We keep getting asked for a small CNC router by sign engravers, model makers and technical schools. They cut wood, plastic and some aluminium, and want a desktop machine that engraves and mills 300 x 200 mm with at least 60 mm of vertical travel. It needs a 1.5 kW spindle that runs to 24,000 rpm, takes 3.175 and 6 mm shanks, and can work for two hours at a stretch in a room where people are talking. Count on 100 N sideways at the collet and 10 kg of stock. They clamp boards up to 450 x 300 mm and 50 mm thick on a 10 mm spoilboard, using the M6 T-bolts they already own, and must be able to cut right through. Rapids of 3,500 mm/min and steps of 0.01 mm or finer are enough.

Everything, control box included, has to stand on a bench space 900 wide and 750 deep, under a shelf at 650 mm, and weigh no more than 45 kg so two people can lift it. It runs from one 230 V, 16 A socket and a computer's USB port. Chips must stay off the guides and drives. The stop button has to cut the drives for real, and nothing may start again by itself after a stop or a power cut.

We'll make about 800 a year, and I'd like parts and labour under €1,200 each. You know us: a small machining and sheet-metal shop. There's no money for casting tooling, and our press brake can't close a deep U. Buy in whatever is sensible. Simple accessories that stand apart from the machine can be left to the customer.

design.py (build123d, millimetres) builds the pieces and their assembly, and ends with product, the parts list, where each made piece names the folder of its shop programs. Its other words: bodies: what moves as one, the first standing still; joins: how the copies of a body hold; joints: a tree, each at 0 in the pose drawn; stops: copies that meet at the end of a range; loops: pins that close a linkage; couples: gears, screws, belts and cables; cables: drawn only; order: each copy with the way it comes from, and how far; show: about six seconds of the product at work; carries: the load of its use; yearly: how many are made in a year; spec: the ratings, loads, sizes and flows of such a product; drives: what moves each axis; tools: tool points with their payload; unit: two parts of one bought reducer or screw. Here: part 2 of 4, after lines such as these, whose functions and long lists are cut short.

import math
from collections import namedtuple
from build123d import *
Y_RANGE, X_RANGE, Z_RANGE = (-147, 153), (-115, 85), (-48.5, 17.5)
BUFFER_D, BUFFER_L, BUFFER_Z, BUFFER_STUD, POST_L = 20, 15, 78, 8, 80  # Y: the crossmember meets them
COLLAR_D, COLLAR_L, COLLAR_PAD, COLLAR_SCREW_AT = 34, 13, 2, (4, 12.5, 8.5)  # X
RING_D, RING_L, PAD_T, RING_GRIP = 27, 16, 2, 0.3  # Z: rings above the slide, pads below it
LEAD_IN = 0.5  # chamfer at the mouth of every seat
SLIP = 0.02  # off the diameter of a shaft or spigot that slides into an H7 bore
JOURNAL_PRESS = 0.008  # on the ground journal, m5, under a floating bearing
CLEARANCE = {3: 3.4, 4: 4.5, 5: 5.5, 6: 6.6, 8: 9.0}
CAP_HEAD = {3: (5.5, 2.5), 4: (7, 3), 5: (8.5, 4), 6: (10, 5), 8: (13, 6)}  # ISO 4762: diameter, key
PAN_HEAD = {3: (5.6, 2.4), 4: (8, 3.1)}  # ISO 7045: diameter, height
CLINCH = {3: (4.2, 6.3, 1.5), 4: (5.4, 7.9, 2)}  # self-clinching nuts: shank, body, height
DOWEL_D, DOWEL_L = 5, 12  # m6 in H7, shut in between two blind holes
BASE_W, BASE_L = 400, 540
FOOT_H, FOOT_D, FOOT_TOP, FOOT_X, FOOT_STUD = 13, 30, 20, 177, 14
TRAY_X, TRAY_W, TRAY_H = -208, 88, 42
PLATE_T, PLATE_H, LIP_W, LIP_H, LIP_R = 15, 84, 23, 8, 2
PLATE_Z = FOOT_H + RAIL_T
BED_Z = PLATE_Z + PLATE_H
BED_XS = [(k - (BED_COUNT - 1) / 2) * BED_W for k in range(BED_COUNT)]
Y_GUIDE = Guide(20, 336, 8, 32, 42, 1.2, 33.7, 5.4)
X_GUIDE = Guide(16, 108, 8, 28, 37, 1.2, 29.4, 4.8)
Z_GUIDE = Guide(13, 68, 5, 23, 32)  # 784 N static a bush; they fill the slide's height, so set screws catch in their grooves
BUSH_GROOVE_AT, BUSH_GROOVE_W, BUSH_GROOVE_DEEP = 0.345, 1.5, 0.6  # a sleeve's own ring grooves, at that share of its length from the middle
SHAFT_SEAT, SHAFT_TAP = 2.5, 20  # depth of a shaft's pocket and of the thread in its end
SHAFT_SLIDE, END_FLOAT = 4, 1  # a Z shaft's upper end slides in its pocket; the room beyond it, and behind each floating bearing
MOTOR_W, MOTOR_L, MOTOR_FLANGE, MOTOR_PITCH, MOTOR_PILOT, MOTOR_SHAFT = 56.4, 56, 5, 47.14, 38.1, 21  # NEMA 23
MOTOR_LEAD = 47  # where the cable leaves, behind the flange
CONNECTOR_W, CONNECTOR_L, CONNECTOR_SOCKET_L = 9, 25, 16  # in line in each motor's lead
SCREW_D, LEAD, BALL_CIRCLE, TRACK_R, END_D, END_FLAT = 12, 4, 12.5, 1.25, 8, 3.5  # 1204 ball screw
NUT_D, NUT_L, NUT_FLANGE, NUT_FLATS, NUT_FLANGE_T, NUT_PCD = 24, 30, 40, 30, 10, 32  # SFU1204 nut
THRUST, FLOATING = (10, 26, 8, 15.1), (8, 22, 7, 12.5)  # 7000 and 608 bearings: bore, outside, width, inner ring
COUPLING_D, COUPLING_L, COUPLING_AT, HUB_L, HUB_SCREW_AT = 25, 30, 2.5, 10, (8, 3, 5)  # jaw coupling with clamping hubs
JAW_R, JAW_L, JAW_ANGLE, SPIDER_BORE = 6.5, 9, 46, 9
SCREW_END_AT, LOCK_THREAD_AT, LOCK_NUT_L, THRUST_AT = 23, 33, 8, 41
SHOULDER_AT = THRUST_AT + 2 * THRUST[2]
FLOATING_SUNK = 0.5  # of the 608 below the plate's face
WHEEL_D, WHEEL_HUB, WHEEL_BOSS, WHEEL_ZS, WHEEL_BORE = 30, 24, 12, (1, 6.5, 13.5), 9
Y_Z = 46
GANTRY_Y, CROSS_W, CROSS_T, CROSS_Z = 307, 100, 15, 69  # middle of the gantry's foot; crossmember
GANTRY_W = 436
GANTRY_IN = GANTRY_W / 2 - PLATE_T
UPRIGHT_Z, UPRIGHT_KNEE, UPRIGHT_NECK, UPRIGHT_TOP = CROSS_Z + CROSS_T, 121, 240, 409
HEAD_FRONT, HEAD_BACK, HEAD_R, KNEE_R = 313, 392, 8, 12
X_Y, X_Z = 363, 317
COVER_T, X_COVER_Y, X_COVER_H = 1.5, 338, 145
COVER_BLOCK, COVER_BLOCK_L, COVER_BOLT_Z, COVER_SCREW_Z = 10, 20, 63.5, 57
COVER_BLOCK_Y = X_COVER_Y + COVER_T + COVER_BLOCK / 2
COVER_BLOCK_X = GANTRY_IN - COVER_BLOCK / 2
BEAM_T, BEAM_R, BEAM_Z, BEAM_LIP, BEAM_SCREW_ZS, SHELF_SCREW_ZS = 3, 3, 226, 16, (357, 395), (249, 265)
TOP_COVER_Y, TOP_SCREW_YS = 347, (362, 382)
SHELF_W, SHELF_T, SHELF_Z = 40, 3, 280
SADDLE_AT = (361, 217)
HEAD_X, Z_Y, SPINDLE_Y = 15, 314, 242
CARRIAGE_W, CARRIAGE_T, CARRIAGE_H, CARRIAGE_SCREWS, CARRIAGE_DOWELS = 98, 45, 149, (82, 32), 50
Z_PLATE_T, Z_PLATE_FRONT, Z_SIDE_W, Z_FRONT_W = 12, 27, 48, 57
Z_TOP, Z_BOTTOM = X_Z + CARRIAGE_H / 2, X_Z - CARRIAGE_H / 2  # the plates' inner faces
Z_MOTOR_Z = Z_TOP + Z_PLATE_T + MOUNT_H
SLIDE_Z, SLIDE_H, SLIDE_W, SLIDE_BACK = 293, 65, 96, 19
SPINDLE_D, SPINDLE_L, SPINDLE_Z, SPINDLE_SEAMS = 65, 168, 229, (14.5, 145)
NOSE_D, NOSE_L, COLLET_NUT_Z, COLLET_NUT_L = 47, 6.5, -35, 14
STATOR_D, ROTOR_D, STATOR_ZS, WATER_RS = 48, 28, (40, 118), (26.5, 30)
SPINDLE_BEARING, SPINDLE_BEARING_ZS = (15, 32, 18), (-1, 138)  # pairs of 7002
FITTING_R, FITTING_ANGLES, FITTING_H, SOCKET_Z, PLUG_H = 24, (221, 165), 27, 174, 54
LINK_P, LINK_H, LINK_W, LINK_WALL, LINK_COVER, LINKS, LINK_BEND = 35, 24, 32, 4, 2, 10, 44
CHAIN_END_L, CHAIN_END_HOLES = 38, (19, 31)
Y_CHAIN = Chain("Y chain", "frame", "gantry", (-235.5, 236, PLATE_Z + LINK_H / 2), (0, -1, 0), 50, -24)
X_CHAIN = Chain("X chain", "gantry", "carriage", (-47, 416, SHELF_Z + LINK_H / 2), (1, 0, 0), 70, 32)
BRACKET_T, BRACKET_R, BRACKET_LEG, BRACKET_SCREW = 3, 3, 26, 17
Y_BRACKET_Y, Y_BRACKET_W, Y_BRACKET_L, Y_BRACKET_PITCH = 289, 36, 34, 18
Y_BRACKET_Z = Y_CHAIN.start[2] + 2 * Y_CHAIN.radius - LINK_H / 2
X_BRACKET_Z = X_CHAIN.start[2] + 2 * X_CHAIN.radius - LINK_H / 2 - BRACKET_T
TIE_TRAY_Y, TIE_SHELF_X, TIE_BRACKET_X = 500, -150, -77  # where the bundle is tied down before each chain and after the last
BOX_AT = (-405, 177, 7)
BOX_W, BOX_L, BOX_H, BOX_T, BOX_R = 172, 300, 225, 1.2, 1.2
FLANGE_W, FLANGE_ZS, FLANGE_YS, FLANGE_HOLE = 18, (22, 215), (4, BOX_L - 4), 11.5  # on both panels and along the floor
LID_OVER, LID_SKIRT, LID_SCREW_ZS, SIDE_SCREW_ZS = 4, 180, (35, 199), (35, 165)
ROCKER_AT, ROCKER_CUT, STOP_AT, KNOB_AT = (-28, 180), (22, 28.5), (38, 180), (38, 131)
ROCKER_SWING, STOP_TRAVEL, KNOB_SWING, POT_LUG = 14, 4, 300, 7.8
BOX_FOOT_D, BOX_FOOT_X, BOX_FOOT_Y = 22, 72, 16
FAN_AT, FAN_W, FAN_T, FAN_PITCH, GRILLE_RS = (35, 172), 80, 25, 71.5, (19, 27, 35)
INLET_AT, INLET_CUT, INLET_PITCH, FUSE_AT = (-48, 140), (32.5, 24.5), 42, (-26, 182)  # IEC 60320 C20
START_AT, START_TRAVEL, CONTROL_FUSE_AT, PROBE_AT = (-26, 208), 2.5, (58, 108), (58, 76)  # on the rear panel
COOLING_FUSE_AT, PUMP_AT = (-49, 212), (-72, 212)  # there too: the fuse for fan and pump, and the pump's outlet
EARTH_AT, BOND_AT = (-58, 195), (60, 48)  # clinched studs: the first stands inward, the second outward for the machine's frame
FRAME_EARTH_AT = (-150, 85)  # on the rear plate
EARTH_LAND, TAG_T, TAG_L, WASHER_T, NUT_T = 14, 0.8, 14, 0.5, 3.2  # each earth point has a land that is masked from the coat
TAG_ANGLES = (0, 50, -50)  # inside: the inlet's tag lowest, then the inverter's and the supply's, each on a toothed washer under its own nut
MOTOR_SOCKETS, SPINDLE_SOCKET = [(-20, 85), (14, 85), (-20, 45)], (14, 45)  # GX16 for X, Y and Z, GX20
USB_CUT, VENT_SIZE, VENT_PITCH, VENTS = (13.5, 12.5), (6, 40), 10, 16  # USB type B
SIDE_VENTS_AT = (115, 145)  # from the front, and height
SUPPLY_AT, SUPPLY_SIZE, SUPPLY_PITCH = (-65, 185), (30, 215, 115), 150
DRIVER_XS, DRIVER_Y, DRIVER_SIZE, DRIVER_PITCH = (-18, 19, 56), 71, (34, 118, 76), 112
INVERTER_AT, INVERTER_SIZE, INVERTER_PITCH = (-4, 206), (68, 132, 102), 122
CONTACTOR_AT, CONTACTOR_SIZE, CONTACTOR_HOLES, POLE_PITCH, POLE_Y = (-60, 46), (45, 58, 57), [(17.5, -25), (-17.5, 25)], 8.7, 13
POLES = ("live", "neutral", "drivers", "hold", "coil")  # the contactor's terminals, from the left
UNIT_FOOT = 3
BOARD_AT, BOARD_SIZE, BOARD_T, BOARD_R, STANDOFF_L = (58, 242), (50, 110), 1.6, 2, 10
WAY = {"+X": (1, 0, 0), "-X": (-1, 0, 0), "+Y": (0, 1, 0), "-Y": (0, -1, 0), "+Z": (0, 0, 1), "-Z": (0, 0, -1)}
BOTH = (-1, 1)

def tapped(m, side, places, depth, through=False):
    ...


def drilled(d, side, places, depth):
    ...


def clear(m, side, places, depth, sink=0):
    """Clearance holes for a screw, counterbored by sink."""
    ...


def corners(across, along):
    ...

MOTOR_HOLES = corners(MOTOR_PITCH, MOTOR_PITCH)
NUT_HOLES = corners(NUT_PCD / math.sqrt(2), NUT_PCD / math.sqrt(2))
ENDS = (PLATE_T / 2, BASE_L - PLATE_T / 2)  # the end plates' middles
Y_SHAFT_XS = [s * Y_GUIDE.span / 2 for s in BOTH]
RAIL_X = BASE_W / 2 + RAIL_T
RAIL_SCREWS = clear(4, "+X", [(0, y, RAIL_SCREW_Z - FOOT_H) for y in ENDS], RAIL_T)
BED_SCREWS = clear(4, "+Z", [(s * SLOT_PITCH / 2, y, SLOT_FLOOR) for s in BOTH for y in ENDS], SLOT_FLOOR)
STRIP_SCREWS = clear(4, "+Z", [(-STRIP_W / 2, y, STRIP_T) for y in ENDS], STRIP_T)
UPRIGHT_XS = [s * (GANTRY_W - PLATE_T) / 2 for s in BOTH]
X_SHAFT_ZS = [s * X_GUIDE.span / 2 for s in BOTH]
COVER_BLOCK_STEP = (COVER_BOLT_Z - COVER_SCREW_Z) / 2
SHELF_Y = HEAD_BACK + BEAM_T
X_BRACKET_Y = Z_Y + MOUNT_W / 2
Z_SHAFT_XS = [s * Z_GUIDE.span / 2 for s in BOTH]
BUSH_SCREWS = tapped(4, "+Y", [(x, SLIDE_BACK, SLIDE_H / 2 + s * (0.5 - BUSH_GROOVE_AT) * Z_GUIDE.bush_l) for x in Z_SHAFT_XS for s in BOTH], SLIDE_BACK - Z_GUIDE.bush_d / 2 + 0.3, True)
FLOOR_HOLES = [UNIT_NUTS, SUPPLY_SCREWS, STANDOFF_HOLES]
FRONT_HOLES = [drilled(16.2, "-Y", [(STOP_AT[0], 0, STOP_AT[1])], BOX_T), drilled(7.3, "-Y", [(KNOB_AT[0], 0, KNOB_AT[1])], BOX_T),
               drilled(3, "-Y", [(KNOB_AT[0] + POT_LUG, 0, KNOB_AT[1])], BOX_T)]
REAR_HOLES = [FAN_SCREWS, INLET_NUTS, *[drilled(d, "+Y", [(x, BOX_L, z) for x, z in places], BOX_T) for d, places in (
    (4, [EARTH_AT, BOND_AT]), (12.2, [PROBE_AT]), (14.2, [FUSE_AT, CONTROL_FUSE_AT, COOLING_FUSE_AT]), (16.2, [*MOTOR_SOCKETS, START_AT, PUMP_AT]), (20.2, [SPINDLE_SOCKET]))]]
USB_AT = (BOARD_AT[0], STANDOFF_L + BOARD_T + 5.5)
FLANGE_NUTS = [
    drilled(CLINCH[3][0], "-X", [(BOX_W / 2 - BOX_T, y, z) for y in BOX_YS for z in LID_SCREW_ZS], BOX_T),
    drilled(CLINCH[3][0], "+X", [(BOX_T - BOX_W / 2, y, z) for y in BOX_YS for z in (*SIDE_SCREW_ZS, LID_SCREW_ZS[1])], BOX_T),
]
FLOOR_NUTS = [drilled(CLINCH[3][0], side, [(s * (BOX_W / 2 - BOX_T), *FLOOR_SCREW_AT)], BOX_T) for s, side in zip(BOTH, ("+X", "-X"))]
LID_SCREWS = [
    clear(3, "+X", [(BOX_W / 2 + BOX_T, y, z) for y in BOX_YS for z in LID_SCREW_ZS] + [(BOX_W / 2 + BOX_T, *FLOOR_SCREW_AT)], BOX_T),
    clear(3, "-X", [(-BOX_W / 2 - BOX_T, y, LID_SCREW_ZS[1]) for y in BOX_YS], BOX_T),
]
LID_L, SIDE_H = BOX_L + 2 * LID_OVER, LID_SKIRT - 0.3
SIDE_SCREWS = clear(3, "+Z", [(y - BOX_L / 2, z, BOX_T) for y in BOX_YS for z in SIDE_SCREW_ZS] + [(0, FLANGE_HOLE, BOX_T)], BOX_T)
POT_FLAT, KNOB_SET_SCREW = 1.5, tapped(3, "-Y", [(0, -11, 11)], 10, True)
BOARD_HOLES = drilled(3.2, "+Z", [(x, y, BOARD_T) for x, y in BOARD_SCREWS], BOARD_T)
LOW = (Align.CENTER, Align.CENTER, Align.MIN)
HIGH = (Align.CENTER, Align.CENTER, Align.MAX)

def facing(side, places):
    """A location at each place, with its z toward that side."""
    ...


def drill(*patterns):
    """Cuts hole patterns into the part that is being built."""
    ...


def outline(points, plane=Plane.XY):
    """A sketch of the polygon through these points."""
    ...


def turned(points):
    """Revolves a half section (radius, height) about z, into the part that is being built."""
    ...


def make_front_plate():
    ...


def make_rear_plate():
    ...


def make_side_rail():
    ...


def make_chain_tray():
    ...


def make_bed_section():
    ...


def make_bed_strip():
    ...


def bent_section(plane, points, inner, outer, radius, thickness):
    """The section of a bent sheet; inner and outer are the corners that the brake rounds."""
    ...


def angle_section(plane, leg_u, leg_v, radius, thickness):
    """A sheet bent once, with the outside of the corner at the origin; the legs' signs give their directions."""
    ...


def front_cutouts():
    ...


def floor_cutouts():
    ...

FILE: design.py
def rear_cutouts():
    with BuildSketch() as cut:
        with Locations(FAN_AT):  # the fan's grille: two rings and a middle disc on four spokes
            for r in reversed(GRILLE_RS):
                Circle(r + 3)
                Circle(r - 3, mode=Mode.SUBTRACT)
            Rectangle(FAN_W, 4, mode=Mode.SUBTRACT)
            Rectangle(4, FAN_W, mode=Mode.SUBTRACT)
        with Locations(INLET_AT):
            RectangleRounded(*INLET_CUT, 1)
        with Locations(USB_AT):
            RectangleRounded(*USB_CUT, 1)
    return cut.sketch


def make_box_chassis():
    t, edge = BOX_T, BOX_R + BOX_T
    with BuildPart() as chassis:
        inner, outer = [(t, t), (BOX_L - t, t)], [(0, 0), (BOX_L, 0)]
        section = [*outer, (BOX_L, BOX_H), (BOX_L - t, BOX_H), *reversed(inner), (t, BOX_H), (0, BOX_H)]
        extrude(bent_section(Plane.YZ, section, inner, outer, BOX_R, t), BOX_W / 2 - edge, both=True)
        for s in BOTH:  # flanges that take the lid's screws
            for y, inward in ((0, 1), (BOX_L, -1)):
                corner = Plane.XY.offset(FLANGE_ZS[0]).shift_origin((s * BOX_W / 2, y, FLANGE_ZS[0]))
                extrude(angle_section(corner, -s * (edge + 1), inward * FLANGE_W, BOX_R, t), FLANGE_ZS[1] - FLANGE_ZS[0], dir=(0, 0, 1))
            corner = Plane.XZ.offset(-FLANGE_YS[0]).shift_origin((s * BOX_W / 2, FLANGE_YS[0], 0))  # and stiffen the floor
            extrude(angle_section(corner, -s * (edge + 1), FLANGE_W, BOX_R, t), FLANGE_YS[1] - FLANGE_YS[0], dir=(0, 1, 0))
        extrude(floor_cutouts(), t, dir=(0, 0, 1), mode=Mode.SUBTRACT)
        extrude(Plane.XZ * front_cutouts(), t, dir=(0, 1, 0), mode=Mode.SUBTRACT)
        extrude(Plane.XZ.offset(-BOX_L) * rear_cutouts(), t, dir=(0, -1, 0), mode=Mode.SUBTRACT)
        drill(*FLOOR_HOLES, *FRONT_HOLES, *REAR_HOLES, *FLANGE_NUTS, *FLOOR_NUTS)
    return chassis.part


def make_box_lid():  # its left wall is a piece of its own, since the brake can't close so deep a U
    x, top = BOX_W / 2, BOX_H + BOX_R
    inner, outer = [(-x, top), (x, top)], [(x + BOX_T, top + BOX_T), (-x - BOX_T, top + BOX_T)]
    with BuildPart() as lid:
        section = [(-x, LID_SKIRT), *inner, (x, 0), (x + BOX_T, 0), *outer, (-x - BOX_T, LID_SKIRT)]
        extrude(bent_section(Plane.XZ.offset(LID_OVER), section, inner, outer, BOX_R, BOX_T), LID_L, dir=(0, 1, 0))
        drill(*LID_SCREWS)
    return lid.part


def make_box_side():
    with BuildPart() as side:
        with BuildSketch():
            RectangleRounded(LID_L, SIDE_H, 1, align=(Align.CENTER, Align.MIN))
            with Locations((BOX_L / 2 - SIDE_VENTS_AT[0], SIDE_VENTS_AT[1])):  # air inlet
                with GridLocations(VENT_PITCH, 0, VENTS, 1):
                    SlotOverall(VENT_SIZE[1], VENT_SIZE[0], rotation=90, mode=Mode.SUBTRACT)
        extrude(amount=BOX_T)
        drill(SIDE_SCREWS)
    return side.part


def make_motion_board():
    with BuildPart() as board:
        with BuildSketch():
            RectangleRounded(*BOARD_SIZE, BOARD_R)
        extrude(amount=BOARD_T)
        drill(BOARD_HOLES)
    return board.part


# ================================================================ Standard parts

def hexagon(across_flats, z, height, mode=Mode.ADD):
    with BuildSketch(Plane.XY.offset(z)) as sketch:
        RegularPolygon(across_flats / 2, 6, major_radius=False)
    extrude(sketch.sketch, height, mode=mode)


def shank(m, length):
    return [(m / 2, 0), (m / 2, 0.1 * m - length), (0.4 * m, -length), (0, -length)]


def make_cap_screw(m, length):
    head, key = CAP_HEAD[m]
    with BuildPart() as screw:
        turned([(0, m), (head / 2 - 0.1 * m, m), (head / 2, 0.9 * m), (head / 2, 0), *shank(m, length)])
        hexagon(key, 0.45 * m, m, Mode.SUBTRACT)
    return screw.part


def domed_head(d, height, rim, top):
    with BuildSketch(Plane.XZ) as section:
        with BuildLine():
            Polyline((top / 2, height), (0, height), (0, 0), (d / 2, 0), (d / 2, rim))
            RadiusArc((d / 2, rim), (top / 2, height), -0.5 * d)
        make_face()
    revolve(section.sketch, Axis.Z)


def make_button_screw(length):
    with BuildPart() as screw:  # M4
        domed_head(7.6, 2.2, 0.35, 3.2)
        turned([(0, 0), *shank(4, length)])
        hexagon(2.5, 0.9, 2, Mode.SUBTRACT)
    return screw.part


def make_pan_screw(m, length):
    head, height = PAN_HEAD[m]
    with BuildPart() as screw:
        domed_head(head, height, 0.45 * height, 0.58 * head)
        turned([(0, 0), *shank(m, length)])
        with Locations((0, 0, height)):
            Box(m, 0.23 * m, 0.87 * m, mode=Mode.SUBTRACT)
            Box(0.23 * m, m, 0.87 * m, mode=Mode.SUBTRACT)
    return screw.part


def make_set_screw(m, length):
    with BuildPart() as screw:
        turned([(0, 0), *shank(m, length)])
        hexagon(m / 2, -m / 2, m, Mode.SUBTRACT)
    return screw.part


def make_cone_screw():
    with BuildPart() as screw:  # M4 x 6, from its point up
        turned([(0, 0), (0.25, 0), (2, 1.75), (2, 6), (0, 6)])
        hexagon(2, 4, 2, Mode.SUBTRACT)
    return screw.part


def make_clinch_stud(length):
    with BuildPart() as stud:  # M4; its head lies flush in the sheet
        Cylinder(2, length, align=LOW)
        chamfer(stud.edges().group_by(Axis.Z)[-1], 0.45)
    return stud.part


def make_nut(m, across_flats, height):
    with BuildPart() as nut:
        hexagon(across_flats, 0, height)
        Hole(m / 2)
    return nut.part


def make_nylon_nut():
    with BuildPart() as nut:  # M4
        hexagon(7, 0, 3.2)
        Cylinder(3.3, 5, align=LOW)
        Hole(2)
    return nut.part


def make_ring(bore, outside, width):
    with BuildPart() as ring:
        Cylinder(outside / 2, width, align=LOW)
        Hole(bore / 2)
    return ring.part


def make_inner_ring(bearing):
    return make_ring(bearing[0], bearing[3], bearing[2])


def make_outer_ring(bearing):
    return make_ring(bearing[3] + 0.6, bearing[1], bearing[2])


def make_clinch_nut(m):
    collar, body, height = CLINCH[m]
    with BuildPart() as nut:
        Cylinder(body / 2, height, align=LOW)
        Cylinder(collar / 2, 0.9, align=HIGH)
        Hole(m / 2)
    return nut.part


def make_dowel():
    with BuildPart() as pin:
        Cylinder(DOWEL_D / 2, DOWEL_L, align=LOW)
        chamfer(pin.edges().filter_by(GeomType.CIRCLE), LEAD_IN)
    return pin.part


def make_foot():
    with BuildPart() as foot:
        turned([(0, -FOOT_H), (FOOT_D / 2 - 1, -FOOT_H), (FOOT_D / 2, 1 - FOOT_H), (FOOT_D / 2, 4 - FOOT_H), (FOOT_TOP / 2, -2), (FOOT_TOP / 2, 0), (3, 0), (3, FOOT_STUD), (0, FOOT_STUD)])
    return foot.part


def make_guide_shaft(guide, length, ends=BOTH):
    with BuildPart() as shaft:
        Cylinder((guide.d - SLIP) / 2, length)
        chamfer(shaft.edges().filter_by(GeomType.CIRCLE), LEAD_IN)
        with Locations(*[(0, 0, s * length / 2) for s in ends]):
            Hole(guide.screw / 2, SHAFT_TAP)
    return shaft.part


def make_ball_bush(guide):
    with BuildPart() as bush:
        Cylinder((guide.bush_d - SLIP) / 2, guide.bush_l)
        chamfer(bush.edges().filter_by(GeomType.CIRCLE), 0.3)
        with Locations(*[(0, 0, s * BUSH_GROOVE_AT * guide.bush_l) for s in BOTH]):
            Cylinder(guide.bush_d, BUSH_GROOVE_W, mode=Mode.SUBTRACT)
            Cylinder(guide.bush_d / 2 - BUSH_GROOVE_DEEP, BUSH_GROOVE_W)
        with Locations(*[(0, 0, s * guide.bush_l / 2) for s in BOTH]):  # the seals lie a little inside
            Hole(0.3 * guide.bush_d + 0.2 * guide.d, 0.8)
        Hole(guide.d / 2 + 0.02)
    return bush.part


def make_circlip(guide):
    r, lug = guide.groove_d / 2 - 0.01, guide.lug
    with BuildPart() as clip:
        with BuildSketch():
            Circle(r)
            with Locations((0, -0.1 * lug)):
                Circle(r - 0.5 * lug, mode=Mode.SUBTRACT)
            with PolarLocations(r - lug / 2 - 0.05, 2, 249, 84):
                Circle(lug / 2 - 0.05)
                Circle(lug / 5, mode=Mode.SUBTRACT)
            with Locations((0, -r)):
                Rectangle(0.35 * r, r, mode=Mode.SUBTRACT)
        extrude(amount=guide.clip_t)
    return clip.part


def make_buffer():
    with BuildPart() as buffer:
        turned([(0, BUFFER_L), (BUFFER_D / 2 - 1, BUFFER_L), (BUFFER_D / 2, BUFFER_L - 1), (BUFFER_D / 2, 0), *shank(6, BUFFER_STUD)])
    return buffer.part


def make_buffer_post():
    with BuildPart() as post:
        hexagon(10, 0, POST_L)
        turned([(0, 0), *shank(6, BUFFER_STUD)])
        with Locations((0, 0, POST_L)):
            Hole(3, 12)
    return post.part


def make_stop_collar():
    r, bore, end, (x, y, z) = COLLAR_D / 2, (X_GUIDE.d - SLIP) / 2, COLLAR_PAD + COLLAR_L, COLLAR_SCREW_AT
    with BuildPart() as collar:  # its polyurethane face lies on z = 0
        turned([(bore + 1, 0), (r - 0.5, 0), (r - 0.5, COLLAR_PAD), (r, COLLAR_PAD), (r, end), (bore, end), (bore, COLLAR_PAD), (bore + 1, COLLAR_PAD)])
        with Locations((0, r, COLLAR_PAD)):
            Box(1.5, 2 * r, COLLAR_L, align=LOW, mode=Mode.SUBTRACT)
        drill(drilled(9, "+X", [(r, y, z)], r - x), clear(5, "+X", [(x, y, z)], x), tapped(5, "+X", [(0, y, z)], r, True))
    return collar.part


def make_lock_nut():
    with BuildPart() as nut:  # its face bears on the inner ring alone
        turned([(THRUST[0] / 2, 0), (9, 0), (9, LOCK_NUT_L - 0.5), (7, LOCK_NUT_L - 0.5), (7, LOCK_NUT_L), (THRUST[0] / 2, LOCK_NUT_L)])
        with PolarLocations(9, 4):  # for a hook spanner
            Box(4, 3, LOCK_NUT_L, align=LOW, mode=Mode.SUBTRACT)
    return nut.part


def jaws(count, z):
    """The section of the coupling's jaws: the two of one hub, or all four."""
    spread = COUPLING_D * math.tan(math.radians(JAW_ANGLE / 2))
    with BuildSketch(Plane.XY.offset(z)) as section:
        with PolarLocations(0, count, 45):
            Polygon((0, 0), (COUPLING_D, -spread), (COUPLING_D, spread), align=None)
        Circle(COUPLING_D / 2, mode=Mode.INTERSECT)
        Circle(JAW_R, mode=Mode.SUBTRACT)
    return section.sketch


def make_coupling_hub():
    r, (x, y, z) = COUPLING_D / 2, HUB_SCREW_AT
    with BuildPart() as hub:
        Cylinder(r, HUB_L, align=LOW)
        Hole((END_D - SLIP) / 2)
        chamfer(hub.edges().group_by(Axis.Z)[0], LEAD_IN)
        extrude(jaws(2, HUB_L), JAW_L)
        with Locations((r, 0, 0)):
            Box(2 * r, 1, HUB_L, align=LOW, mode=Mode.SUBTRACT)
        drill(drilled(6, "+Y", [(x, r, z)], r - y), clear(3, "+Y", [HUB_SCREW_AT], y), tapped(3, "+Y", [(x, 0, z)], r, True))
    return hub.part


def make_coupling_spider():
    with BuildPart() as spider:  # the motor's shaft stands free in its bore
        Cylinder(COUPLING_D / 2 - 0.3, COUPLING_L - 2 * HUB_L, align=LOW)
        Hole(SPIDER_BORE / 2)
        extrude(jaws(4, 0), COUPLING_L, mode=Mode.SUBTRACT)
    return spider.part


def ball_track():
    """One turn of the right-handed groove that the balls run in."""
    with BuildPart() as turn:
        with BuildLine() as path:
            Helix(LEAD, LEAD, BALL_CIRCLE / 2)
        with BuildSketch(Plane.XZ):
            with Locations((BALL_CIRCLE / 2, 0)):
                Circle(TRACK_R)
        sweep(path=path.line, is_frenet=True)
    return turn.part


def make_ball_screw(thread, wheel):
    """From the shoulder at the thrust bearings along z; wheel: its far end carries a handwheel."""
    start, lock = SCREW_END_AT - SHOULDER_AT, LOCK_THREAD_AT - SHOULDER_AT
    end, r, track = thread + (WHEEL_JOURNAL if wheel else FLOATING[2]), (END_D - SLIP) / 2, ball_track()
    tight = (END_D + JOURNAL_PRESS) / 2
    with BuildPart() as screw:
        turned([(0, start), (r - LEAD_IN, start), (r, start + LEAD_IN), (r, lock), (THRUST[0] / 2, lock), (THRUST[0] / 2, 0), (SCREW_D / 2, 0),
                (SCREW_D / 2, thread), (tight, thread), (tight, thread + FLOATING[2]), *([(r, thread + FLOATING[2]), (r, end)] if wheel else []), (0, end)])
        if wheel:
            with Locations((0, END_FLAT + 1, end)):  # flat for its set screw
                Box(END_D, 2, WHEEL_BORE - 1, align=HIGH, mode=Mode.SUBTRACT)
            with Locations((0, 0, end)):
                Hole(1.5, 8)
        with Locations(*[Pos(0, 0, LEAD * (k + 0.5)) * Rot(0, 0, 90) for k in range(int(thread / LEAD) - 1)]):
            add(track, mode=Mode.SUBTRACT, clean=False)
    return screw.part


def make_ball_nut():
    with BuildPart() as nut:  # its balls, wipers and oil hole are left out
        Cylinder(NUT_FLANGE / 2, NUT_FLANGE_T, align=HIGH)
        Box(NUT_FLANGE, NUT_FLATS, NUT_FLANGE_T, align=HIGH, mode=Mode.INTERSECT)
        with Locations(*NUT_HOLES, *[(s * NUT_PCD / 2, 0) for s in BOTH]):
            Hole(CLEARANCE[4] / 2)
        Cylinder((NUT_D - SLIP) / 2, NUT_L, align=LOW)
        chamfer(nut.edges().group_by(Axis.Z)[-1], 0.8)
        Hole(SCREW_D / 2)
    return nut.part


def make_stepper_stator():
    with BuildPart() as body:
        Box(MOTOR_W, MOTOR_W, MOTOR_L, align=HIGH)
        chamfer(body.edges().filter_by(Axis.Z), 2)
        with BuildSketch(Plane.XY.offset(-MOTOR_FLANGE)):  # room for the screws' heads
            with Locations(*corners(MOTOR_W, MOTOR_W)):
                RectangleRounded(19, 19, 4.8)
        extrude(amount=-MOTOR_L, mode=Mode.SUBTRACT)
        with Locations(*MOTOR_HOLES):
            Hole(2.6)
        Cylinder(MOTOR_PILOT / 2, 1.6, align=LOW)
        with Locations((0, -MOTOR_W / 2, -MOTOR_LEAD)):  # cable grommet
            Box(10, 3, 8)
        with Locations((0, 0, -11)):
            Cylinder(18, 32, align=HIGH, mode=Mode.SUBTRACT)
        Hole(END_D / 2 + 0.02, MOTOR_L - 3)
    return body.part


def make_stepper_rotor():
    with BuildPart() as rotor:
        with Locations((0, 0, MOTOR_SHAFT)):
            Cylinder((END_D - SLIP) / 2, MOTOR_SHAFT + MOTOR_L - 4, align=HIGH)
        chamfer(rotor.edges().group_by(Axis.Z)[-1], LEAD_IN)
        with Locations((0, 0, -11.1)):
            Cylinder(17.8, 31.8, align=HIGH)
        with Locations((0, END_FLAT + 1, MOTOR_SHAFT)):
            Box(END_D, 2, 15, align=HIGH, mode=Mode.SUBTRACT)
    return rotor.part


def make_lead_socket():
    with BuildPart() as socket:  # z runs from the motor's lead to the loom; the contacts are left out
        Box(CONNECTOR_W, CONNECTOR_W, CONNECTOR_SOCKET_L, align=LOW)
        with Locations((0, 0, CONNECTOR_SOCKET_L)):
            Box(CONNECTOR_W - 1.8, CONNECTOR_W - 1.8, 6, align=HIGH, mode=Mode.SUBTRACT)
        with Locations((0, CONNECTOR_W / 2, CONNECTOR_SOCKET_L - 2)):  # catch
            Box(3, 2, 2)
    return socket.part


def make_lead_plug():
    with BuildPart() as plug:
        with Locations((0, 0, CONNECTOR_SOCKET_L)):
            Box(CONNECTOR_W - 1, CONNECTOR_W - 1, CONNECTOR_L - CONNECTOR_SOCKET_L, align=LOW)
            Box(CONNECTOR_W - 2, CONNECTOR_W - 2, 5.5, align=HIGH)
        y, z = CONNECTOR_W / 2, CONNECTOR_SOCKET_L
        latch = [(y - 1, z + 2), (y + 1.2, z + 2), (y + 1.2, z - 3), (y + 0.2, z - 3), (y + 1.2, z - 5), (y + 2.4, z - 5), (y + 2.4, z + 8), (y + 1.2, z + 8), (y + 1.2, z + 3.5), (y - 1, z + 3.5)]
        extrude(outline(latch, Plane.YZ), 2, both=True)
    return plug.part


# ---- The spindle: one bought unit

def make_spindle_nose():
    r, seam, low = SPINDLE_D / 2, SPINDLE_SEAMS[0], SPINDLE_BEARING_ZS[0]
    with BuildPart() as nose:
        turned([(8, -NOSE_L), (NOSE_D / 2 - 1, -NOSE_L), (NOSE_D / 2, 1 - NOSE_L), (NOSE_D / 2, 0), (r - 1, 0), (r, 1), (r, seam - 0.3), (r - 0.3, seam),
                (STATOR_D / 2, seam), (STATOR_D / 2, seam + 6), (SPINDLE_BEARING[1] / 2, seam + 6), (SPINDLE_BEARING[1] / 2, low), (8, low)])
        with Locations(*[(s * NOSE_D / 2, 0, 0) for s in BOTH]):  # spanner flats
            Box(3, NOSE_D, NOSE_L, align=HIGH, mode=Mode.SUBTRACT)
    return nose.part


def make_spindle_jacket():
    low, high = SPINDLE_SEAMS
    with BuildPart() as jacket:
        turned([(STATOR_D / 2, low), (SPINDLE_D / 2, low), (SPINDLE_D / 2, high), (WATER_RS[1], high), (WATER_RS[1], low + 8), (WATER_RS[0], low + 8), (WATER_RS[0], high), (STATOR_D / 2, high)])
        with Locations((0, 0, high)):  # two ribs lead the water down one side and up the other
            with PolarLocations(sum(WATER_RS) / 2, 2, sum(FITTING_ANGLES) / 2):
                Box(WATER_RS[1] - WATER_RS[0] + 1, 3, high - low - 24, align=HIGH)
    return jacket.part


def make_spindle_cap():
    r, seam, low = SPINDLE_D / 2, SPINDLE_SEAMS[1], SPINDLE_BEARING_ZS[1]
    with BuildPart() as cap:
        turned([(SPINDLE_BEARING[1] / 2, low), (STATOR_D / 2, low), (STATOR_D / 2, seam), (r - 0.3, seam), (r, seam + 0.3), (r, SPINDLE_L - 0.6), (r - 0.6, SPINDLE_L),
                (16.5, SPINDLE_L), (15, SOCKET_Z), (10, SOCKET_Z), (10, SOCKET_Z + 12), (0, SOCKET_Z + 12), (0, low + 22), (12, low + 22), (12, low + 18), (SPINDLE_BEARING[1] / 2, low + 18)])
        for angle in FITTING_ANGLES:
            with PolarLocations(FITTING_R, 1, angle):
                with Locations((0, 0, SPINDLE_L)):
                    Hole(4, 6)
                    Hole(2.5, SPINDLE_L - seam - 3)
                with Locations(((WATER_RS[1] - FITTING_R - 2.5) / 2, 0, seam)):
                    Box(WATER_RS[1] - FITTING_R + 2, 6, 5, align=LOW, mode=Mode.SUBTRACT)
    return cap.part


def make_spindle_stator():
    low, high = STATOR_ZS
    bore, r = ROTOR_D / 2 + 0.3, STATOR_D / 2
    with BuildPart() as stator:  # the laminations with the windings' overhang at both ends
        turned([(bore, low), (bore + 1, low), (bore + 2, low - 14), (r - 3, low - 14), (r - 2, low), (r, low), (r, high), (r - 2, high), (r - 3, high + 14), (bore + 2, high + 14), (bore + 1, high), (bore, high)])
    return stator.part


def make_spindle_shaft():
    low, high = STATOR_ZS
    r, tip, shoulders = (SPINDLE_BEARING[0] - SLIP) / 2, COLLET_NUT_Z + 5, (SPINDLE_BEARING_ZS[0] + SPINDLE_BEARING[2], SPINDLE_BEARING_ZS[1])
    with BuildPart() as shaft:  # ER11 taper, M14 x 0.75 nose
        turned([(5.5, tip), (7, tip), (7, tip + 9), (6.6, tip + 9), (6.6, -NOSE_L), (r, -NOSE_L), (r, shoulders[0]), (9.5, shoulders[0]), (9.5, low), (ROTOR_D / 2, low), (ROTOR_D / 2, high),
                (9.5, high), (9.5, shoulders[1]), (r, shoulders[1]), (r, shoulders[1] + 20), (0, shoulders[1] + 20), (0, tip + 24), (3.7, tip + 24), (3.7, tip + 12.8)])
        with Locations(*[(s * 7.5, 0, -NOSE_L - 2) for s in BOTH]):  # spanner flats
            Box(3, 14, 6, align=HIGH, mode=Mode.SUBTRACT)
    return shaft.part


def make_spindle_bearings():
    bore, outside, width = SPINDLE_BEARING
    with BuildPart() as pair:  # the inner rings turn with the shaft, but are one piece with the outer ones here
        turned([(bore / 2, 0), (bore / 2 + 2.5, 0), (bore / 2 + 2.5, width), (bore / 2, width)])
        turned([(outside / 2 - 2.5, 0), (outside / 2, 0), (outside / 2, width), (outside / 2 - 2.5, width)])
        with Locations((0, 0, width / 4), (0, 0, 3 * width / 4)):  # the two rows of balls
            Torus((bore + outside) / 4, 2.4)
    return pair.part


def make_collet():
    with BuildPart() as collet:  # ER11 for a 3.175 shank
        turned([(1.59, 0.2), (4, 0.2), (5.5, 2.8), (5.5, 5), (3.7, 17.8), (1.59, 17.8)])
        with PolarLocations(4, 4):
            Box(6, 0.3, 14, align=LOW, mode=Mode.SUBTRACT)
    return collet.part


def make_collet_nut():
    with BuildPart() as nut:
        turned([(3.88, 0), (8, 0), (9.5, 1.5), (9.5, COLLET_NUT_L - 0.5), (9, COLLET_NUT_L), (7, COLLET_NUT_L), (7, 2.8), (5.5, 2.8)])
        with PolarLocations(9.5, 6):
            Box(2, 10, 7, align=LOW, mode=Mode.SUBTRACT)
    return nut.part


def make_water_fitting():
    with BuildPart() as fitting:  # M8 x 1, for an 8 x 5 tube
        turned([(0, -5), (4, -5), (4, 0), (5, 0), (5, 14), (6, 14), (6, 23), (4.8, FITTING_H), (0, FITTING_H)])
        hexagon(11, 3, 6)
        hexagon(12.2, 13, 9)
        Hole(2.5)
    return fitting.part

def make_plug(thread, length):
    """An aviation plug with its coupling ring at z = 0 and a cable clamp at the top."""
    ring, neck = 0.65 * thread, 0.42 * thread
    with BuildPart() as plug:
        turned([(thread / 2, 0), (ring, 0), (ring, 0.38 * length), (ring - 1, 0.4 * length), (ring - 1.5, 0.6 * length), (neck, length - 9), (neck - 1.5, length - 8),
                (neck - 1.5, length), (0, length), (0, 0.6 * thread), (thread / 2, 0.6 * thread)])
        with Locations(*[(0, 0, length * k / 20) for k in range(3, 7)]):
            Torus(ring + 0.2, 0.5, mode=Mode.SUBTRACT)
        with Locations((0, 0, length - 4)):
            Box(2 * neck + 5, 4, 7)
            with Locations(*[(s * neck, 0, 0) for s in BOTH]):
                Cylinder(2.3, 8, rotation=(90, 0, 0))
                with Locations((0, -4, 0)):  # the heads of the clamp's screws
                    Box(2.8, 2, 0.7, mode=Mode.SUBTRACT)
                    Box(0.7, 2, 2.8, mode=Mode.SUBTRACT)
    return plug.part


# ---- Drag chain: x runs along the link from its first pin, z points to the inside of the bend

def chain_piece(start, stop, eye, pin, covers):
    """Two walls and their covers; eye and pin: where the link laps outside and inside its neighbours."""
    r, inside = LINK_H / 2, LINK_W - 2 * LINK_WALL
    relief = r * math.tan(math.radians(LINK_BEND / 2)) + 0.4
    first, last = start + relief * (eye is not None), stop - relief * (pin is not None)
    with BuildPart() as link:
        with BuildSketch(Plane.XZ):
            with Locations(((first + last) / 2, 0)):
                Rectangle(last - first, LINK_H)
            with Locations(*[(x, 0) for x in (eye, pin) if x is not None]):
                Circle(r + 0.15, mode=Mode.SUBTRACT)
        extrude(amount=LINK_W / 2, both=True)
        Box(4 * LINK_P, inside, 2 * LINK_H, mode=Mode.SUBTRACT)
        for x, toward, y in ((eye, 1, LINK_W / 2 - 0.95), (pin, -1, inside / 2 + 1)):
            if x is None:
                continue
            with Locations(*[(x, s * y, 0) for s in BOTH]):
                Cylinder(r, 1.9, rotation=(90, 0, 0))
                with Locations((toward * (relief + 4.5), 0, 0)):
                    Box(9, 1.9, LINK_H)
                if toward > 0:
                    Cylinder(4.05, 1.9, rotation=(90, 0, 0), mode=Mode.SUBTRACT)
            if toward < 0:
                with Locations(*[(x, s * (y + 1.5), 0) for s in BOTH]):
                    Cylinder(4, 3, rotation=(90, 0, 0))
        if "outer" in covers:  # butts on its neighbour's, so that the chain bends one way only
            with Locations(((start + stop) / 2, 0, LINK_COVER / 2 - r)):
                Box(stop - start - 0.4, inside, LINK_COVER)
        if "inner" in covers:
            with Locations(((first + last) / 2, 0, r - LINK_COVER / 2)):
                Box(last - first, inside, LINK_COVER)
        if len(covers) == 2:  # a curved lip closes the gap that opens in the bend
            with BuildSketch(Plane.XZ):
                with Locations((pin, 0)):
                    Circle(r - LINK_COVER - 0.2)
                    Circle(r - LINK_COVER - 1.2, mode=Mode.SUBTRACT)
                Polygon((pin, 0), (pin - 3, -r), (pin + r, -r), align=None, mode=Mode.INTERSECT)
                with Locations((pin - 1.4, LINK_COVER - r)):
                    Rectangle(2, 1.6)
            extrude(amount=inside / 2 - 0.2, both=True)
        else:
            with Locations(*[(u if eye is not None else -u, 0, 0) for u in CHAIN_END_HOLES]):
                Hole(CLEARANCE[4] / 2)
    return link.part


def make_chain_link():
    return chain_piece(0, LINK_P, 0, LINK_P, ("outer", "inner"))


def make_chain_fixed_end():
    return chain_piece(-CHAIN_END_L, 0, None, 0, ("outer",))


def make_chain_moving_end():
    return chain_piece(0, CHAIN_END_L, 0, None, ("inner",))


def make_cable_saddle():
    with BuildPart() as saddle:
        Box(10, 24, 33, align=LOW)
        with Locations((0, 0, 2)):
            Box(10, 20, 29, align=LOW, mode=Mode.SUBTRACT)
            Box(10, 8.4, 40, align=LOW, mode=Mode.SUBTRACT)
        Hole(CLEARANCE[4] / 2)
    return saddle.part


def make_cable_tie():
    with BuildPart() as tie:  # x runs along the bundle; the strap stands on a seat beside the screw
        with Locations((4, 0, 0)):
            Box(18, 26.6, 2, align=LOW)
        with BuildSketch(Plane.YZ.offset(7)):
            Rectangle(26.6, 21.5, align=(Align.CENTER, Align.MIN))
            with Locations((0, 3.8)):
                RectangleRounded(24, 16.4, 3.8, align=(Align.CENTER, Align.MIN), mode=Mode.SUBTRACT)
        extrude(amount=4.8)
        Hole(CLEARANCE[4] / 2)
    return tie.part


# ---- Units in the control box. Panel parts have z = 0 on the panel's outer face

def make_rocker_housing():
    with BuildPart() as housing:
        Box(25, 31, 2.2, align=LOW)
        Box(ROCKER_CUT[0] - 0.2, ROCKER_CUT[1] - 0.2, 17, align=HIGH)
        half = ROCKER_CUT[1] / 2
        for s in BOTH:  # snap catches
            extrude(outline([(s * (half - 0.5), -BOX_T), (s * (half + 0.5), -BOX_T), (s * (half - 0.5), -8)], Plane.YZ), 4, both=True)
        with Locations((0, 0, -7)):
            Box(19, 25, 10, align=LOW, mode=Mode.SUBTRACT)
        with Locations(*[(x, y, -17) for x, y in corners(11, 10)]):
            Box(6.3, 0.8, 9, align=HIGH)
    return housing.part


def make_rocker():
    with BuildPart() as rocker:
        extrude(outline([(-12.4, -3), (12.4, -3), (12.4, 3), (0, 4), (-12.4, 8)], Plane.YZ), 9.4, both=True)
        Cylinder(12.4, 18.8, rotation=(0, 90, 0), mode=Mode.INTERSECT)
    return rocker.part


def make_stop_body():
    with BuildPart() as body:
        turned([(0, -9.5), (8, -9.5), (8, 0), (10, 0), (10, 4), (7.05, 4), (7.05, -STOP_TRAVEL), (0, -STOP_TRAVEL)])
        with Locations((0, 0, -9.5)):
            Box(11, 11, 18.5, align=HIGH)
        with Locations(*[(x, y, -28) for x, y in corners(6, 7)]):
            Box(2.8, 0.5, 6, align=HIGH)
    return body.part


def make_stop_head():
    with BuildPart() as head:
        with Locations((0, 0, 9)):
            Cylinder(12, 11, align=LOW)
        fillet(head.edges().group_by(Axis.Z)[-1], 3)
        Cylinder(7, 9, align=LOW)
    return head.part


def make_start_body():
    with BuildPart() as body:
        turned([(0, -26), (7, -26), (7, -15), (8, -15), (8, 0), (9, 0), (9, 1.2), (8.2, 2), (6.1, 2), (6.1, -0.5 - START_TRAVEL), (0, -0.5 - START_TRAVEL)])
        with Locations(*[(4 * s, 0, -26) for s in BOTH]):
            Box(0.5, 2.8, 7, align=HIGH)
    return body.part


def make_start_button():
    with BuildPart() as button:
        with Locations((0, 0, -0.5)):
            Cylinder(6, 2.8, align=LOW)
        fillet(button.edges().group_by(Axis.Z)[-1], 0.25)
    return button.part


def make_potentiometer():
    with BuildPart() as pot:
        turned([(0, -BOX_T - 8.5), (8.25, -BOX_T - 8.5), (8.25, -BOX_T), (3.5, -BOX_T), (3.5, 5), (3.02, 5), (3.02, -BOX_T - 4), (0, -BOX_T - 4)])
        with Locations((POT_LUG, 0, -BOX_T)):  # keeps it from turning in the panel
            Box(0.8, 2.5, 2, align=LOW)
        with Locations((0, -12, -BOX_T - 3)):
            Box(14, 11, 1.2)
    return pot.part


def make_potentiometer_shaft():
    with BuildPart() as shaft:
        turned([(0, -BOX_T - 4), (3, -BOX_T - 4), (3, 16), (0, 16)])
        with Locations((0, -POT_FLAT - 1, 16)):
            Box(6, 2, 10, align=HIGH, mode=Mode.SUBTRACT)
    return shaft.part


def make_knob():
    with BuildPart() as knob:
        turned([(8, 1), (13.5, 1), (13.5, 3), (10.5, 6), (9, 20), (8, 21), (0, 21), (0, 16), (3.02, 16), (3.02, 5.5), (8, 5.5)])
        drill(KNOB_SET_SCREW)
        with Locations((0, 0, 7)):
            with PolarLocations(10.3, 20):
                Cylinder(0.9, 15, align=LOW, mode=Mode.SUBTRACT)
    return knob.part


def make_socket(thread, contacts=4, sleeves=False):
    """sleeves: its contacts lie sunk in the insulator, where no finger reaches them."""
    with BuildPart() as socket:
        turned([(0, -BOX_T - 12), (thread / 4, -BOX_T - 12), (thread / 4, -BOX_T - 7.5), (thread / 2, -BOX_T - 7.5), (thread / 2, -BOX_T - 2.5), (thread / 2 + 1.5, -BOX_T - 2.5),
                (thread / 2 + 1.5, -BOX_T), (thread / 2, -BOX_T), (thread / 2, 0.6 * thread + 2.5), (thread / 2 - 1.4, 0.6 * thread + 2.5), (thread / 2 - 1.4, 1), (0, 1)])
        if sleeves:
            Cylinder(thread / 2 - 2.5, 0.6 * thread, align=LOW)
        with Locations((0, 0, 1)):
            with PolarLocations(0.235 * thread, contacts, 45):
                Cylinder(0.05 * thread, thread if sleeves else 7, align=LOW, mode=Mode.SUBTRACT if sleeves else Mode.ADD)
    return socket.part


def make_mains_inlet():
    with BuildPart() as inlet:
        with BuildSketch():
            RectangleRounded(35, 30, 3)
            SlotOverall(53, 10)
        extrude(amount=3)
        with BuildSketch():
            RectangleRounded(INLET_CUT[0] - 0.3, INLET_CUT[1] - 0.3, 2)
        extrude(amount=-24)
        with Locations(*[(s * INLET_PITCH / 2, 0) for s in BOTH]):
            Hole(CLEARANCE[3] / 2)
        with BuildSketch(Plane.XY.offset(3)):
            RectangleRounded(29, 21, 3)
        extrude(amount=-22, mode=Mode.SUBTRACT)
        for z, width, thick, tall in ((-19, 5, 2, 16), (-32, 6.3, 0.8, 8)):  # pins, and tabs behind
            with Locations((-6.5, -4, z), (6.5, -4, z), (0, 4, z)):
                Box(width, thick, tall, align=LOW)
    return inlet.part


def make_fuse_holder():
    with BuildPart() as holder:
        turned([(0, -32), (6, -32), (6, -10), (7, -10), (7, 0), (9, 0), (9, 3), (8, 3), (8, 13), (0, 13)])
        with Locations((0, -3, -32), (0, 3, -32)):
            Box(4.8, 0.5, 7, align=HIGH)
    return holder.part


def make_fan():
    with BuildPart() as fan:  # it blows out through the grille; its wheel is one piece with its frame
        with BuildSketch():
            RectangleRounded(FAN_W, FAN_W, 4)
            Circle(38.2, mode=Mode.SUBTRACT)
        extrude(amount=FAN_T)
        Box(FAN_W - 2, 4, 3, align=LOW)
        Box(4, FAN_W - 2, 3, align=LOW)
        Cylinder(17.5, FAN_T - 2, align=LOW)
        with Locations((0, 0, 14)):
            with PolarLocations(26, 7):
                Box(20, 20, 1.2, rotation=(40, 0, 0))
        with Locations(*corners(FAN_PITCH, FAN_PITCH)):
            Hole(2.15)
    return fan.part


def make_power_supply():
    width, length, height = SUPPLY_SIZE
    with BuildPart() as supply:  # it stands on its long side, with the terminals toward the front
        Box(width, length, height, align=LOW)
        with Locations((width / 2, -length / 2, height / 2)):
            Box(2 * (width - 10), 34, height - 10, mode=Mode.SUBTRACT)
        with Locations(*[(10 - width / 2, 9 - length / 2, height / 2 + 9.5 * k) for k in range(-4, 5)]):
            Box(20, 12, 8)
        with Locations((width / 2, 45, height / 2)):
            Cylinder(29, 4, rotation=(0, 90, 0), mode=Mode.SUBTRACT)
        with Locations(*[(0, s * SUPPLY_PITCH / 2) for s in BOTH]):
            Hole(2, 6)
    return supply.part


def flanged_unit(size, pitch):
    """A case on a foot plate that stands out at both ends for two M4 screws."""
    width, length, height = size
    Box(width, length, UNIT_FOOT, align=LOW)
    Box(width, pitch - 10, height - 10, align=LOW)
    with Locations(*[(0, s * pitch / 2) for s in BOTH]):
        Hole(CLEARANCE[4] / 2)
    with Locations(*[(0, s * (pitch + length) / 4) for s in BOTH]):  # the holes open to the ends
        Box(CLEARANCE[4], (length - pitch) / 2, UNIT_FOOT, align=LOW, mode=Mode.SUBTRACT)


def make_stepper_driver():
    width, length, height = DRIVER_SIZE
    with BuildPart() as driver:
        flanged_unit(DRIVER_SIZE, DRIVER_PITCH)
        with Locations(*[(-width / 2, 0, z) for z in range(10, height - 12, 7)]):  # cooling fins
            Box(16, length, 4, mode=Mode.SUBTRACT)
        with Locations(*[(6, s * 28, height) for s in BOTH]):  # plug-in terminals: power and motor, signals
            Box(12, 32, 10, align=HIGH)
    return driver.part


def make_inverter():
    width, length, height = INVERTER_SIZE
    with BuildPart() as inverter:
        flanged_unit(INVERTER_SIZE, INVERTER_PITCH)
        with Locations(*[(x, 0, 6) for x in range(-27, 28, 6) if abs(x) > 4]):  # heat sink
            Box(3.5, length, 28, align=LOW, mode=Mode.SUBTRACT)
        with Locations((0, 0, height)):  # keypad, and a row of terminals at each end
            Box(width - 16, 56, 10, align=HIGH)
        with Locations(*[(0, s * 46, height - 4) for s in BOTH]):
            Box(width - 8, 14, 6, align=HIGH)
    return inverter.part


def make_contactor():
    width, length, height = CONTACTOR_SIZE
    with BuildPart() as contactor:
        Box(width, length, UNIT_FOOT, align=LOW)
        Box(width, length - 18, height + 3, align=LOW)
        with Locations(*CONTACTOR_HOLES):
            Hole(CLEARANCE[4] / 2)
        with Locations((0, 0, height)):  # each terminal lies in a well of its own, between barriers
            with GridLocations(POLE_PITCH, 2 * POLE_Y, len(POLES), 2):
                Box(POLE_PITCH - 1.7, 10, 3, align=LOW, mode=Mode.SUBTRACT)
    return contactor.part


def make_box_foot():
    with BuildPart() as foot:
        Cylinder(BOX_FOOT_D / 2, BOX_AT[2], align=HIGH)
        fillet(foot.edges().group_by(Axis.Z)[0], 2)
    return foot.part


def make_earth_tag(barrel):
    with BuildPart() as tag:
        Cylinder(4, TAG_T, align=LOW)
        with Locations((0, -TAG_L / 2, 0)):
            Box(barrel - 1, TAG_L, TAG_T, align=LOW)
        with Locations((0, 3 - TAG_L, barrel / 2 + 0.1)):
            Cylinder(barrel / 2, 6, rotation=(90, 0, 0))
            Cylinder(barrel / 2 - TAG_T, 6, rotation=(90, 0, 0), mode=Mode.SUBTRACT)
        Hole(2.15)
    return tag.part


# ================================================================ Where the pieces go

def frame(origin, x, z):
    return Location(Plane(origin, x_dir=WAY[x], z_dir=WAY[z]))


def heads(at, *patterns):
    """Where the screws or nuts of these patterns bear on a piece that lies at that place."""
    return [at * mouth * Pos(0, 0, -h.sink) for h in patterns for mouth in facing(h.side, h.places)]


def on_panel(place, side):
    """A place on the control box's front (-Y) or rear (+Y) panel."""
    return BOX * frame((place[0], 0 if side == "-Y" else BOX_L, place[1]), "+X" if side == "-Y" else "-X", side)


def bush_places(guide, bores):
    return [bore * Pos(0, 0, s * guide.bush_l / 2) for bore in bores for s in BOTH]


def clip_places(guide, bores):
    return [bore * Rot(0, turn, 0) * Pos(0, 0, guide.bush_l + 0.05) for bore in bores for turn in (0, 180)]


def chain_pins(chain, travel=0):
    """The pins (along, up) after that travel. They lie on the lower run, a half circle and the upper run."""
    def track(s):
        turn = min(max(s - lower, 0) / chain.radius, math.pi)
        return min(s, lower) + chain.radius * math.sin(turn) - max(s - lower - math.pi * chain.radius, 0), chain.radius * (1 - math.cos(turn))

    lower = LINKS * LINK_P / 4
    for _ in range(8):
        s, pins = 0, [(0, 0)]
        for _ in range(LINKS):
            for _ in range(6):
                s += LINK_P - math.dist(track(s), pins[-1])
            pins.append(track(s))
        lower += (chain.end + travel * sum(chain.way) - pins[-1][0]) / 2
    return pins


def chain_bends(chain, travel=0):
    """The angle at each link's first pin."""
    pins = chain_pins(chain, travel)
    slopes = [0] + [math.degrees(math.atan2(abs(b[1] - a[1]), b[0] - a[0])) for a, b in zip(pins, pins[1:])]
    return [b - a for a, b in zip(slopes, slopes[1:])]


def chain_places(chain):
    """The fixed end, the links and the moving end."""
    start, bends = Location(Plane(chain.start, x_dir=chain.way, z_dir=WAY["+Z"])), chain_bends(chain)
    return [start] + [start * Pos(u, 0, v) * Rot(0, -sum(bends[:k + 1]), 0) for k, (u, v) in enumerate(chain_pins(chain))]


def chain_screws(places):
    floor = LINK_H / 2 - LINK_COVER
    return [places[0] * Pos(-u, 0, -floor) for u in CHAIN_END_HOLES] + [places[-1] * Pos(u, 0, floor) * Rot(180, 0, 0) for u in CHAIN_END_HOLES]


Y_SHAFT_L, X_SHAFT_L = (inside + 2 * SHAFT_SEAT for inside in (BASE_L - 2 * PLATE_T, 2 * GANTRY_IN))
Z_SHAFT_L = SHAFT_SEAT + CARRIAGE_H + SHAFT_SLIDE
SPANS = (BASE_L, GANTRY_W)  # from the Y and the X motor's flange to the face under the handwheel
Y_THREAD, X_THREAD = (span - FLOATING_SUNK - FLOATING[2] - SHOULDER_AT for span in SPANS)
Z_THREAD = Z_MOTOR_Z - Z_BOTTOM + FLOATING_SUNK - SHOULDER_AT
WHEEL_JOURNAL = FLOATING[2] + FLOATING_SUNK + WHEEL_BORE - 0.3

FRONT_PLATE, REAR_PLATE = Pos(0, 0, Y_Z), Pos(0, BASE_L, Y_Z) * Rot(0, 0, 180)
RAIL, TRAY = Pos(RAIL_X, 0, FOOT_H), Pos(TRAY_X, 0, FOOT_H)
BEDS = [Pos(x, 0, BED_Z) for x in BED_XS]
STRIPS = [Pos(BASE_W / 2, 0, BED_Z), Pos(-BASE_W / 2, BASE_L, BED_Z) * Rot(0, 0, 180)]
CROSSMEMBER = Pos(0, GANTRY_Y, CROSS_Z)
LEFT_UPRIGHT, RIGHT_UPRIGHT = (Pos(x, X_Y, X_Z) for x in UPRIGHT_XS)
BEAM, SHELF = frame((0, HEAD_BACK, BEAM_Z), "-X", "+Y"), Pos(0, SHELF_Y, SHELF_Z)
TOP_COVER, X_COVER = Pos(0, TOP_COVER_Y, UPRIGHT_TOP), frame((0, X_COVER_Y + COVER_T, X_Z), "+X", "-Y")
COVER_BLOCKS = [Pos(s * COVER_BLOCK_X, COVER_BLOCK_Y, X_Z) * Rot(0, turn, 0) * Pos(0, 0, COVER_SCREW_Z + COVER_BLOCK_STEP) for s in BOTH for turn in (0, 180)]
Y_BRACKET, X_BRACKET = Pos(-GANTRY_W / 2, Y_BRACKET_Y, Y_BRACKET_Z), Pos(HEAD_X, X_BRACKET_Y, X_BRACKET_Z)
SADDLE = frame((-GANTRY_W / 2, *SADDLE_AT), "+Z", "-X")
TOP_PLATE, BOTTOM_PLATE = Pos(HEAD_X, Z_Y, Z_TOP), Pos(HEAD_X, Z_Y, Z_BOTTOM)
Z_SIDES = [frame((HEAD_X + s * CARRIAGE_W / 2, Z_Y - Z_PLATE_FRONT + Z_SIDE_W / 2, X_Z), "+Y", side) for s, side in zip(BOTH, ("-X", "+X"))]
Z_FRONT = frame((HEAD_X, Z_Y - Z_PLATE_FRONT, X_Z), "+X", "-Y")
CAP, SPINDLE = Pos(HEAD_X, SPINDLE_Y, SLIDE_Z), Pos(HEAD_X, SPINDLE_Y, SPINDLE_Z)
FITTINGS = [SPINDLE * Rot(0, 0, angle) * Pos(FITTING_R, 0, SPINDLE_L) for angle in FITTING_ANGLES]
Y_BORES = [frame((x, GANTRY_Y, Y_Z), "+X", "+Y") for x in Y_SHAFT_XS]
X_BORES = [frame((HEAD_X, X_Y, X_Z + z), "+Y", "+X") for z in X_SHAFT_ZS]
Z_BORES = [Pos(HEAD_X + x, Z_Y, SLIDE_Z + SLIDE_H / 2) for x in Z_SHAFT_XS]
Y_POST = frame((0, PLATE_T, BUFFER_Z), "+X", "+Y")
Y_BUFFERS = [Y_POST * Pos(0, 0, POST_L), frame((0, BASE_L - PLATE_T, BUFFER_Z), "+X", "-Y")]
X_COLLARS = [bore * Pos(0, 0, end + s * CARRIAGE_W / 2) * turn for bore in X_BORES for s, end, turn in zip(BOTH, X_RANGE, (Rot(0, 180, 0), Rot(0, 0, 180)))]
Z_PADS, Z_BUFFERS = ([Pos(HEAD_X + x, Z_Y, z) for x in Z_SHAFT_XS] for z in (Z_BOTTOM, Z_TOP - RING_L))
SLIDE = Pos(HEAD_X, Z_Y, SLIDE_Z)
BUSH_POINTS = [mouth * Pos(0, 0, (Z_GUIDE.bush_d - SLIP) / 2 - SLIDE_BACK - 0.5) for mouth in heads(SLIDE, BUSH_SCREWS)]
# Each drive's frame lies on its motor's flange, with z along the screw and y toward the coupling's screws; all lists run Y, X, Z
DRIVES = [frame((0, BASE_L, Y_Z), "-X", "-Y"), frame((-GANTRY_W / 2, X_Y, X_Z), "-Z", "+X"), frame((HEAD_X, Z_Y, Z_MOTOR_Z), "-Y", "-Z")]
MOTORS = [drive * Rot(0, 0, turn) for drive, turn in zip(DRIVES, (90, 90, -90))]
NUTS = [frame((0, GANTRY_Y - CROSS_W / 2, Y_Z), "+X", "+Y"), frame((HEAD_X + CARRIAGE_W / 2, X_Y, X_Z), "+Z", "-X"), frame((HEAD_X, Z_Y, SLIDE_Z + SLIDE_H), "+X", "-Z")]
THRUST_PAIRS = [drive * Pos(0, 0, THRUST_AT + k * THRUST[2]) for drive in DRIVES for k in (0, 1)]
FAR_BEARINGS = [drive * Pos(0, 0, SHOULDER_AT + thread) for drive, thread in zip(DRIVES, (Y_THREAD, X_THREAD, Z_THREAD))]
HOUSINGS = [drive * Pos(0, 0, PLATE_T) for drive in DRIVES[:2]]
HUBS = [drive * Pos(0, 0, COUPLING_AT) * end for drive in DRIVES for end in (Pos(0, 0, 0), Pos(0, 0, COUPLING_L) * Rot(0, 180, 0))]
# Each motor's connector: where its lead enters, and the way on toward the loom
CONNECTOR_AT = [((-70, BASE_L + MOTOR_LEAD, Y_Z), WAY["-X"]), ((-265, 346, 250), (0.6, 0.3, -0.75)), ((-20, 372, 452), WAY["-X"])]
CONNECTORS = [Location(Plane(place, z_dir=way)) for place, way in CONNECTOR_AT]
WHEELS = [drive * Pos(0, 0, span) for drive, span in zip(DRIVES, SPANS)]
Y_LINKS, X_LINKS = chain_places(Y_CHAIN), chain_places(X_CHAIN)
TIES = [frame((Y_CHAIN.start[0], TIE_TRAY_Y, PLATE_Z), "-Y", "+Z"), Pos(TIE_SHELF_X, X_CHAIN.start[1], SHELF_Z), Pos(TIE_BRACKET_X, X_CHAIN.start[1], X_BRACKET_Z + BRACKET_T)]
BOX = Pos(*BOX_AT)
BOX_FLOOR = BOX * Pos(0, 0, BOX_T)
BOX_SIDE = BOX * frame((-BOX_W / 2, BOX_L / 2, 0), "-Y", "-X")
BOARD = BOX * Pos(*BOARD_AT, STANDOFF_L)
ROCKER, STOP, KNOB = (on_panel(place, "-Y") for place in (ROCKER_AT, STOP_AT, KNOB_AT))
INLET, FUSE, CONTROL_FUSE, START, PROBE, BIG_SOCKET = (on_panel(place, "+Y") for place in (INLET_AT, FUSE_AT, CONTROL_FUSE_AT, START_AT, PROBE_AT, SPINDLE_SOCKET))
COOLING_FUSE, PUMP = (on_panel(place, "+Y") for place in (COOLING_FUSE_AT, PUMP_AT))
EARTH, BOND = on_panel(EARTH_AT, "+Y") * Rot(0, 180, 0), on_panel(BOND_AT, "+Y") * Pos(0, 0, -BOX_T)  # the studs' heads
FRAME_EARTH = frame((FRAME_EARTH_AT[0], BASE_L, FRAME_EARTH_AT[1]), "+Z", "+Y")
# The toothed washer lies under its tag, where it bites the bare land
EARTH_WASHERS = [*[EARTH * Pos(0, 0, BOX_T + k * (WASHER_T + TAG_T + NUT_T)) * Rot(0, 0, angle) for k, angle in enumerate(TAG_ANGLES)], BOND * Pos(0, 0, BOX_T) * Rot(0, 0, -90), FRAME_EARTH]
EARTH_TAGS = [washer * Pos(0, 0, WASHER_T) for washer in EARTH_WASHERS]
LID_HEADS = [heads(BOX, LID_SCREWS[0]), heads(BOX, LID_SCREWS[1]) + heads(BOX_SIDE, SIDE_SCREWS)]  # those on the left bite through the paint with toothed washers, to earth lid and side
SOCKETS = [on_panel(place, "+Y") for place in MOTOR_SOCKETS]
INWARD = Rot(180, 0, 0)
PLUG_AT, SMALL_PLUG_H = 2.5, 39


if __name__ == "__main__":
    m4x20, m4x40, m4x55 = (make_cap_screw(4, length) for length in (20, 40, 55))
    m5x16, m5x20, m6x20, m8x20, m8x35 = (make_cap_screw(*size) for size in ((5, 16), (5, 20), (6, 20), (8, 20), (8, 35)))
    button6, button8, button10, button12, button16, button35 = (make_button_screw(length) for length in (6, 8, 10, 12, 16, 35))
    pan6, pan8, pan10 = (make_pan_screw(3, length) for length in (6, 8, 10))
    clinch3, clinch4, nut4, dowel = make_clinch_nut(3), make_clinch_nut(4), make_nut(4, 7, NUT_T), make_dowel()
    ball_nut, link, fuse_holder = make_ball_nut(), make_chain_link(), make_fuse_holder()

    def at(places, piece):
        return [place * piece for place in places]

    assembly = Compound(children=[
        FRONT_PLATE * make_front_plate(),  # Front plate-1
        REAR_PLATE * make_rear_plate(),  # Rear plate-1
        RAIL * make_side_rail(),  # Side rail-1
        TRAY * make_chain_tray(),  # Chain tray-1
        *at(BEDS, make_bed_section()),  # Bed section
        *at(STRIPS, make_bed_strip()),  # Bed strip
        *at([Pos(s * FOOT_X, y, FOOT_H) for s in BOTH for y in ENDS], make_foot()),  # Foot
        *at(heads(RAIL, RAIL_SCREWS), make_pan_screw(4, 12)),  # Rail screw
        *at([head for bed in BEDS for head in heads(bed, BED_SCREWS)], button12),  # Bed screw
        *at([head for strip in STRIPS for head in heads(strip, STRIP_SCREWS)], make_pan_screw(4, 10)),  # Strip screw
        *at([frame((x, BASE_L / 2, Y_Z), "+X", "-Y") for x in Y_SHAFT_XS], make_guide_shaft(Y_GUIDE, Y_SHAFT_L)),  # Y shaft
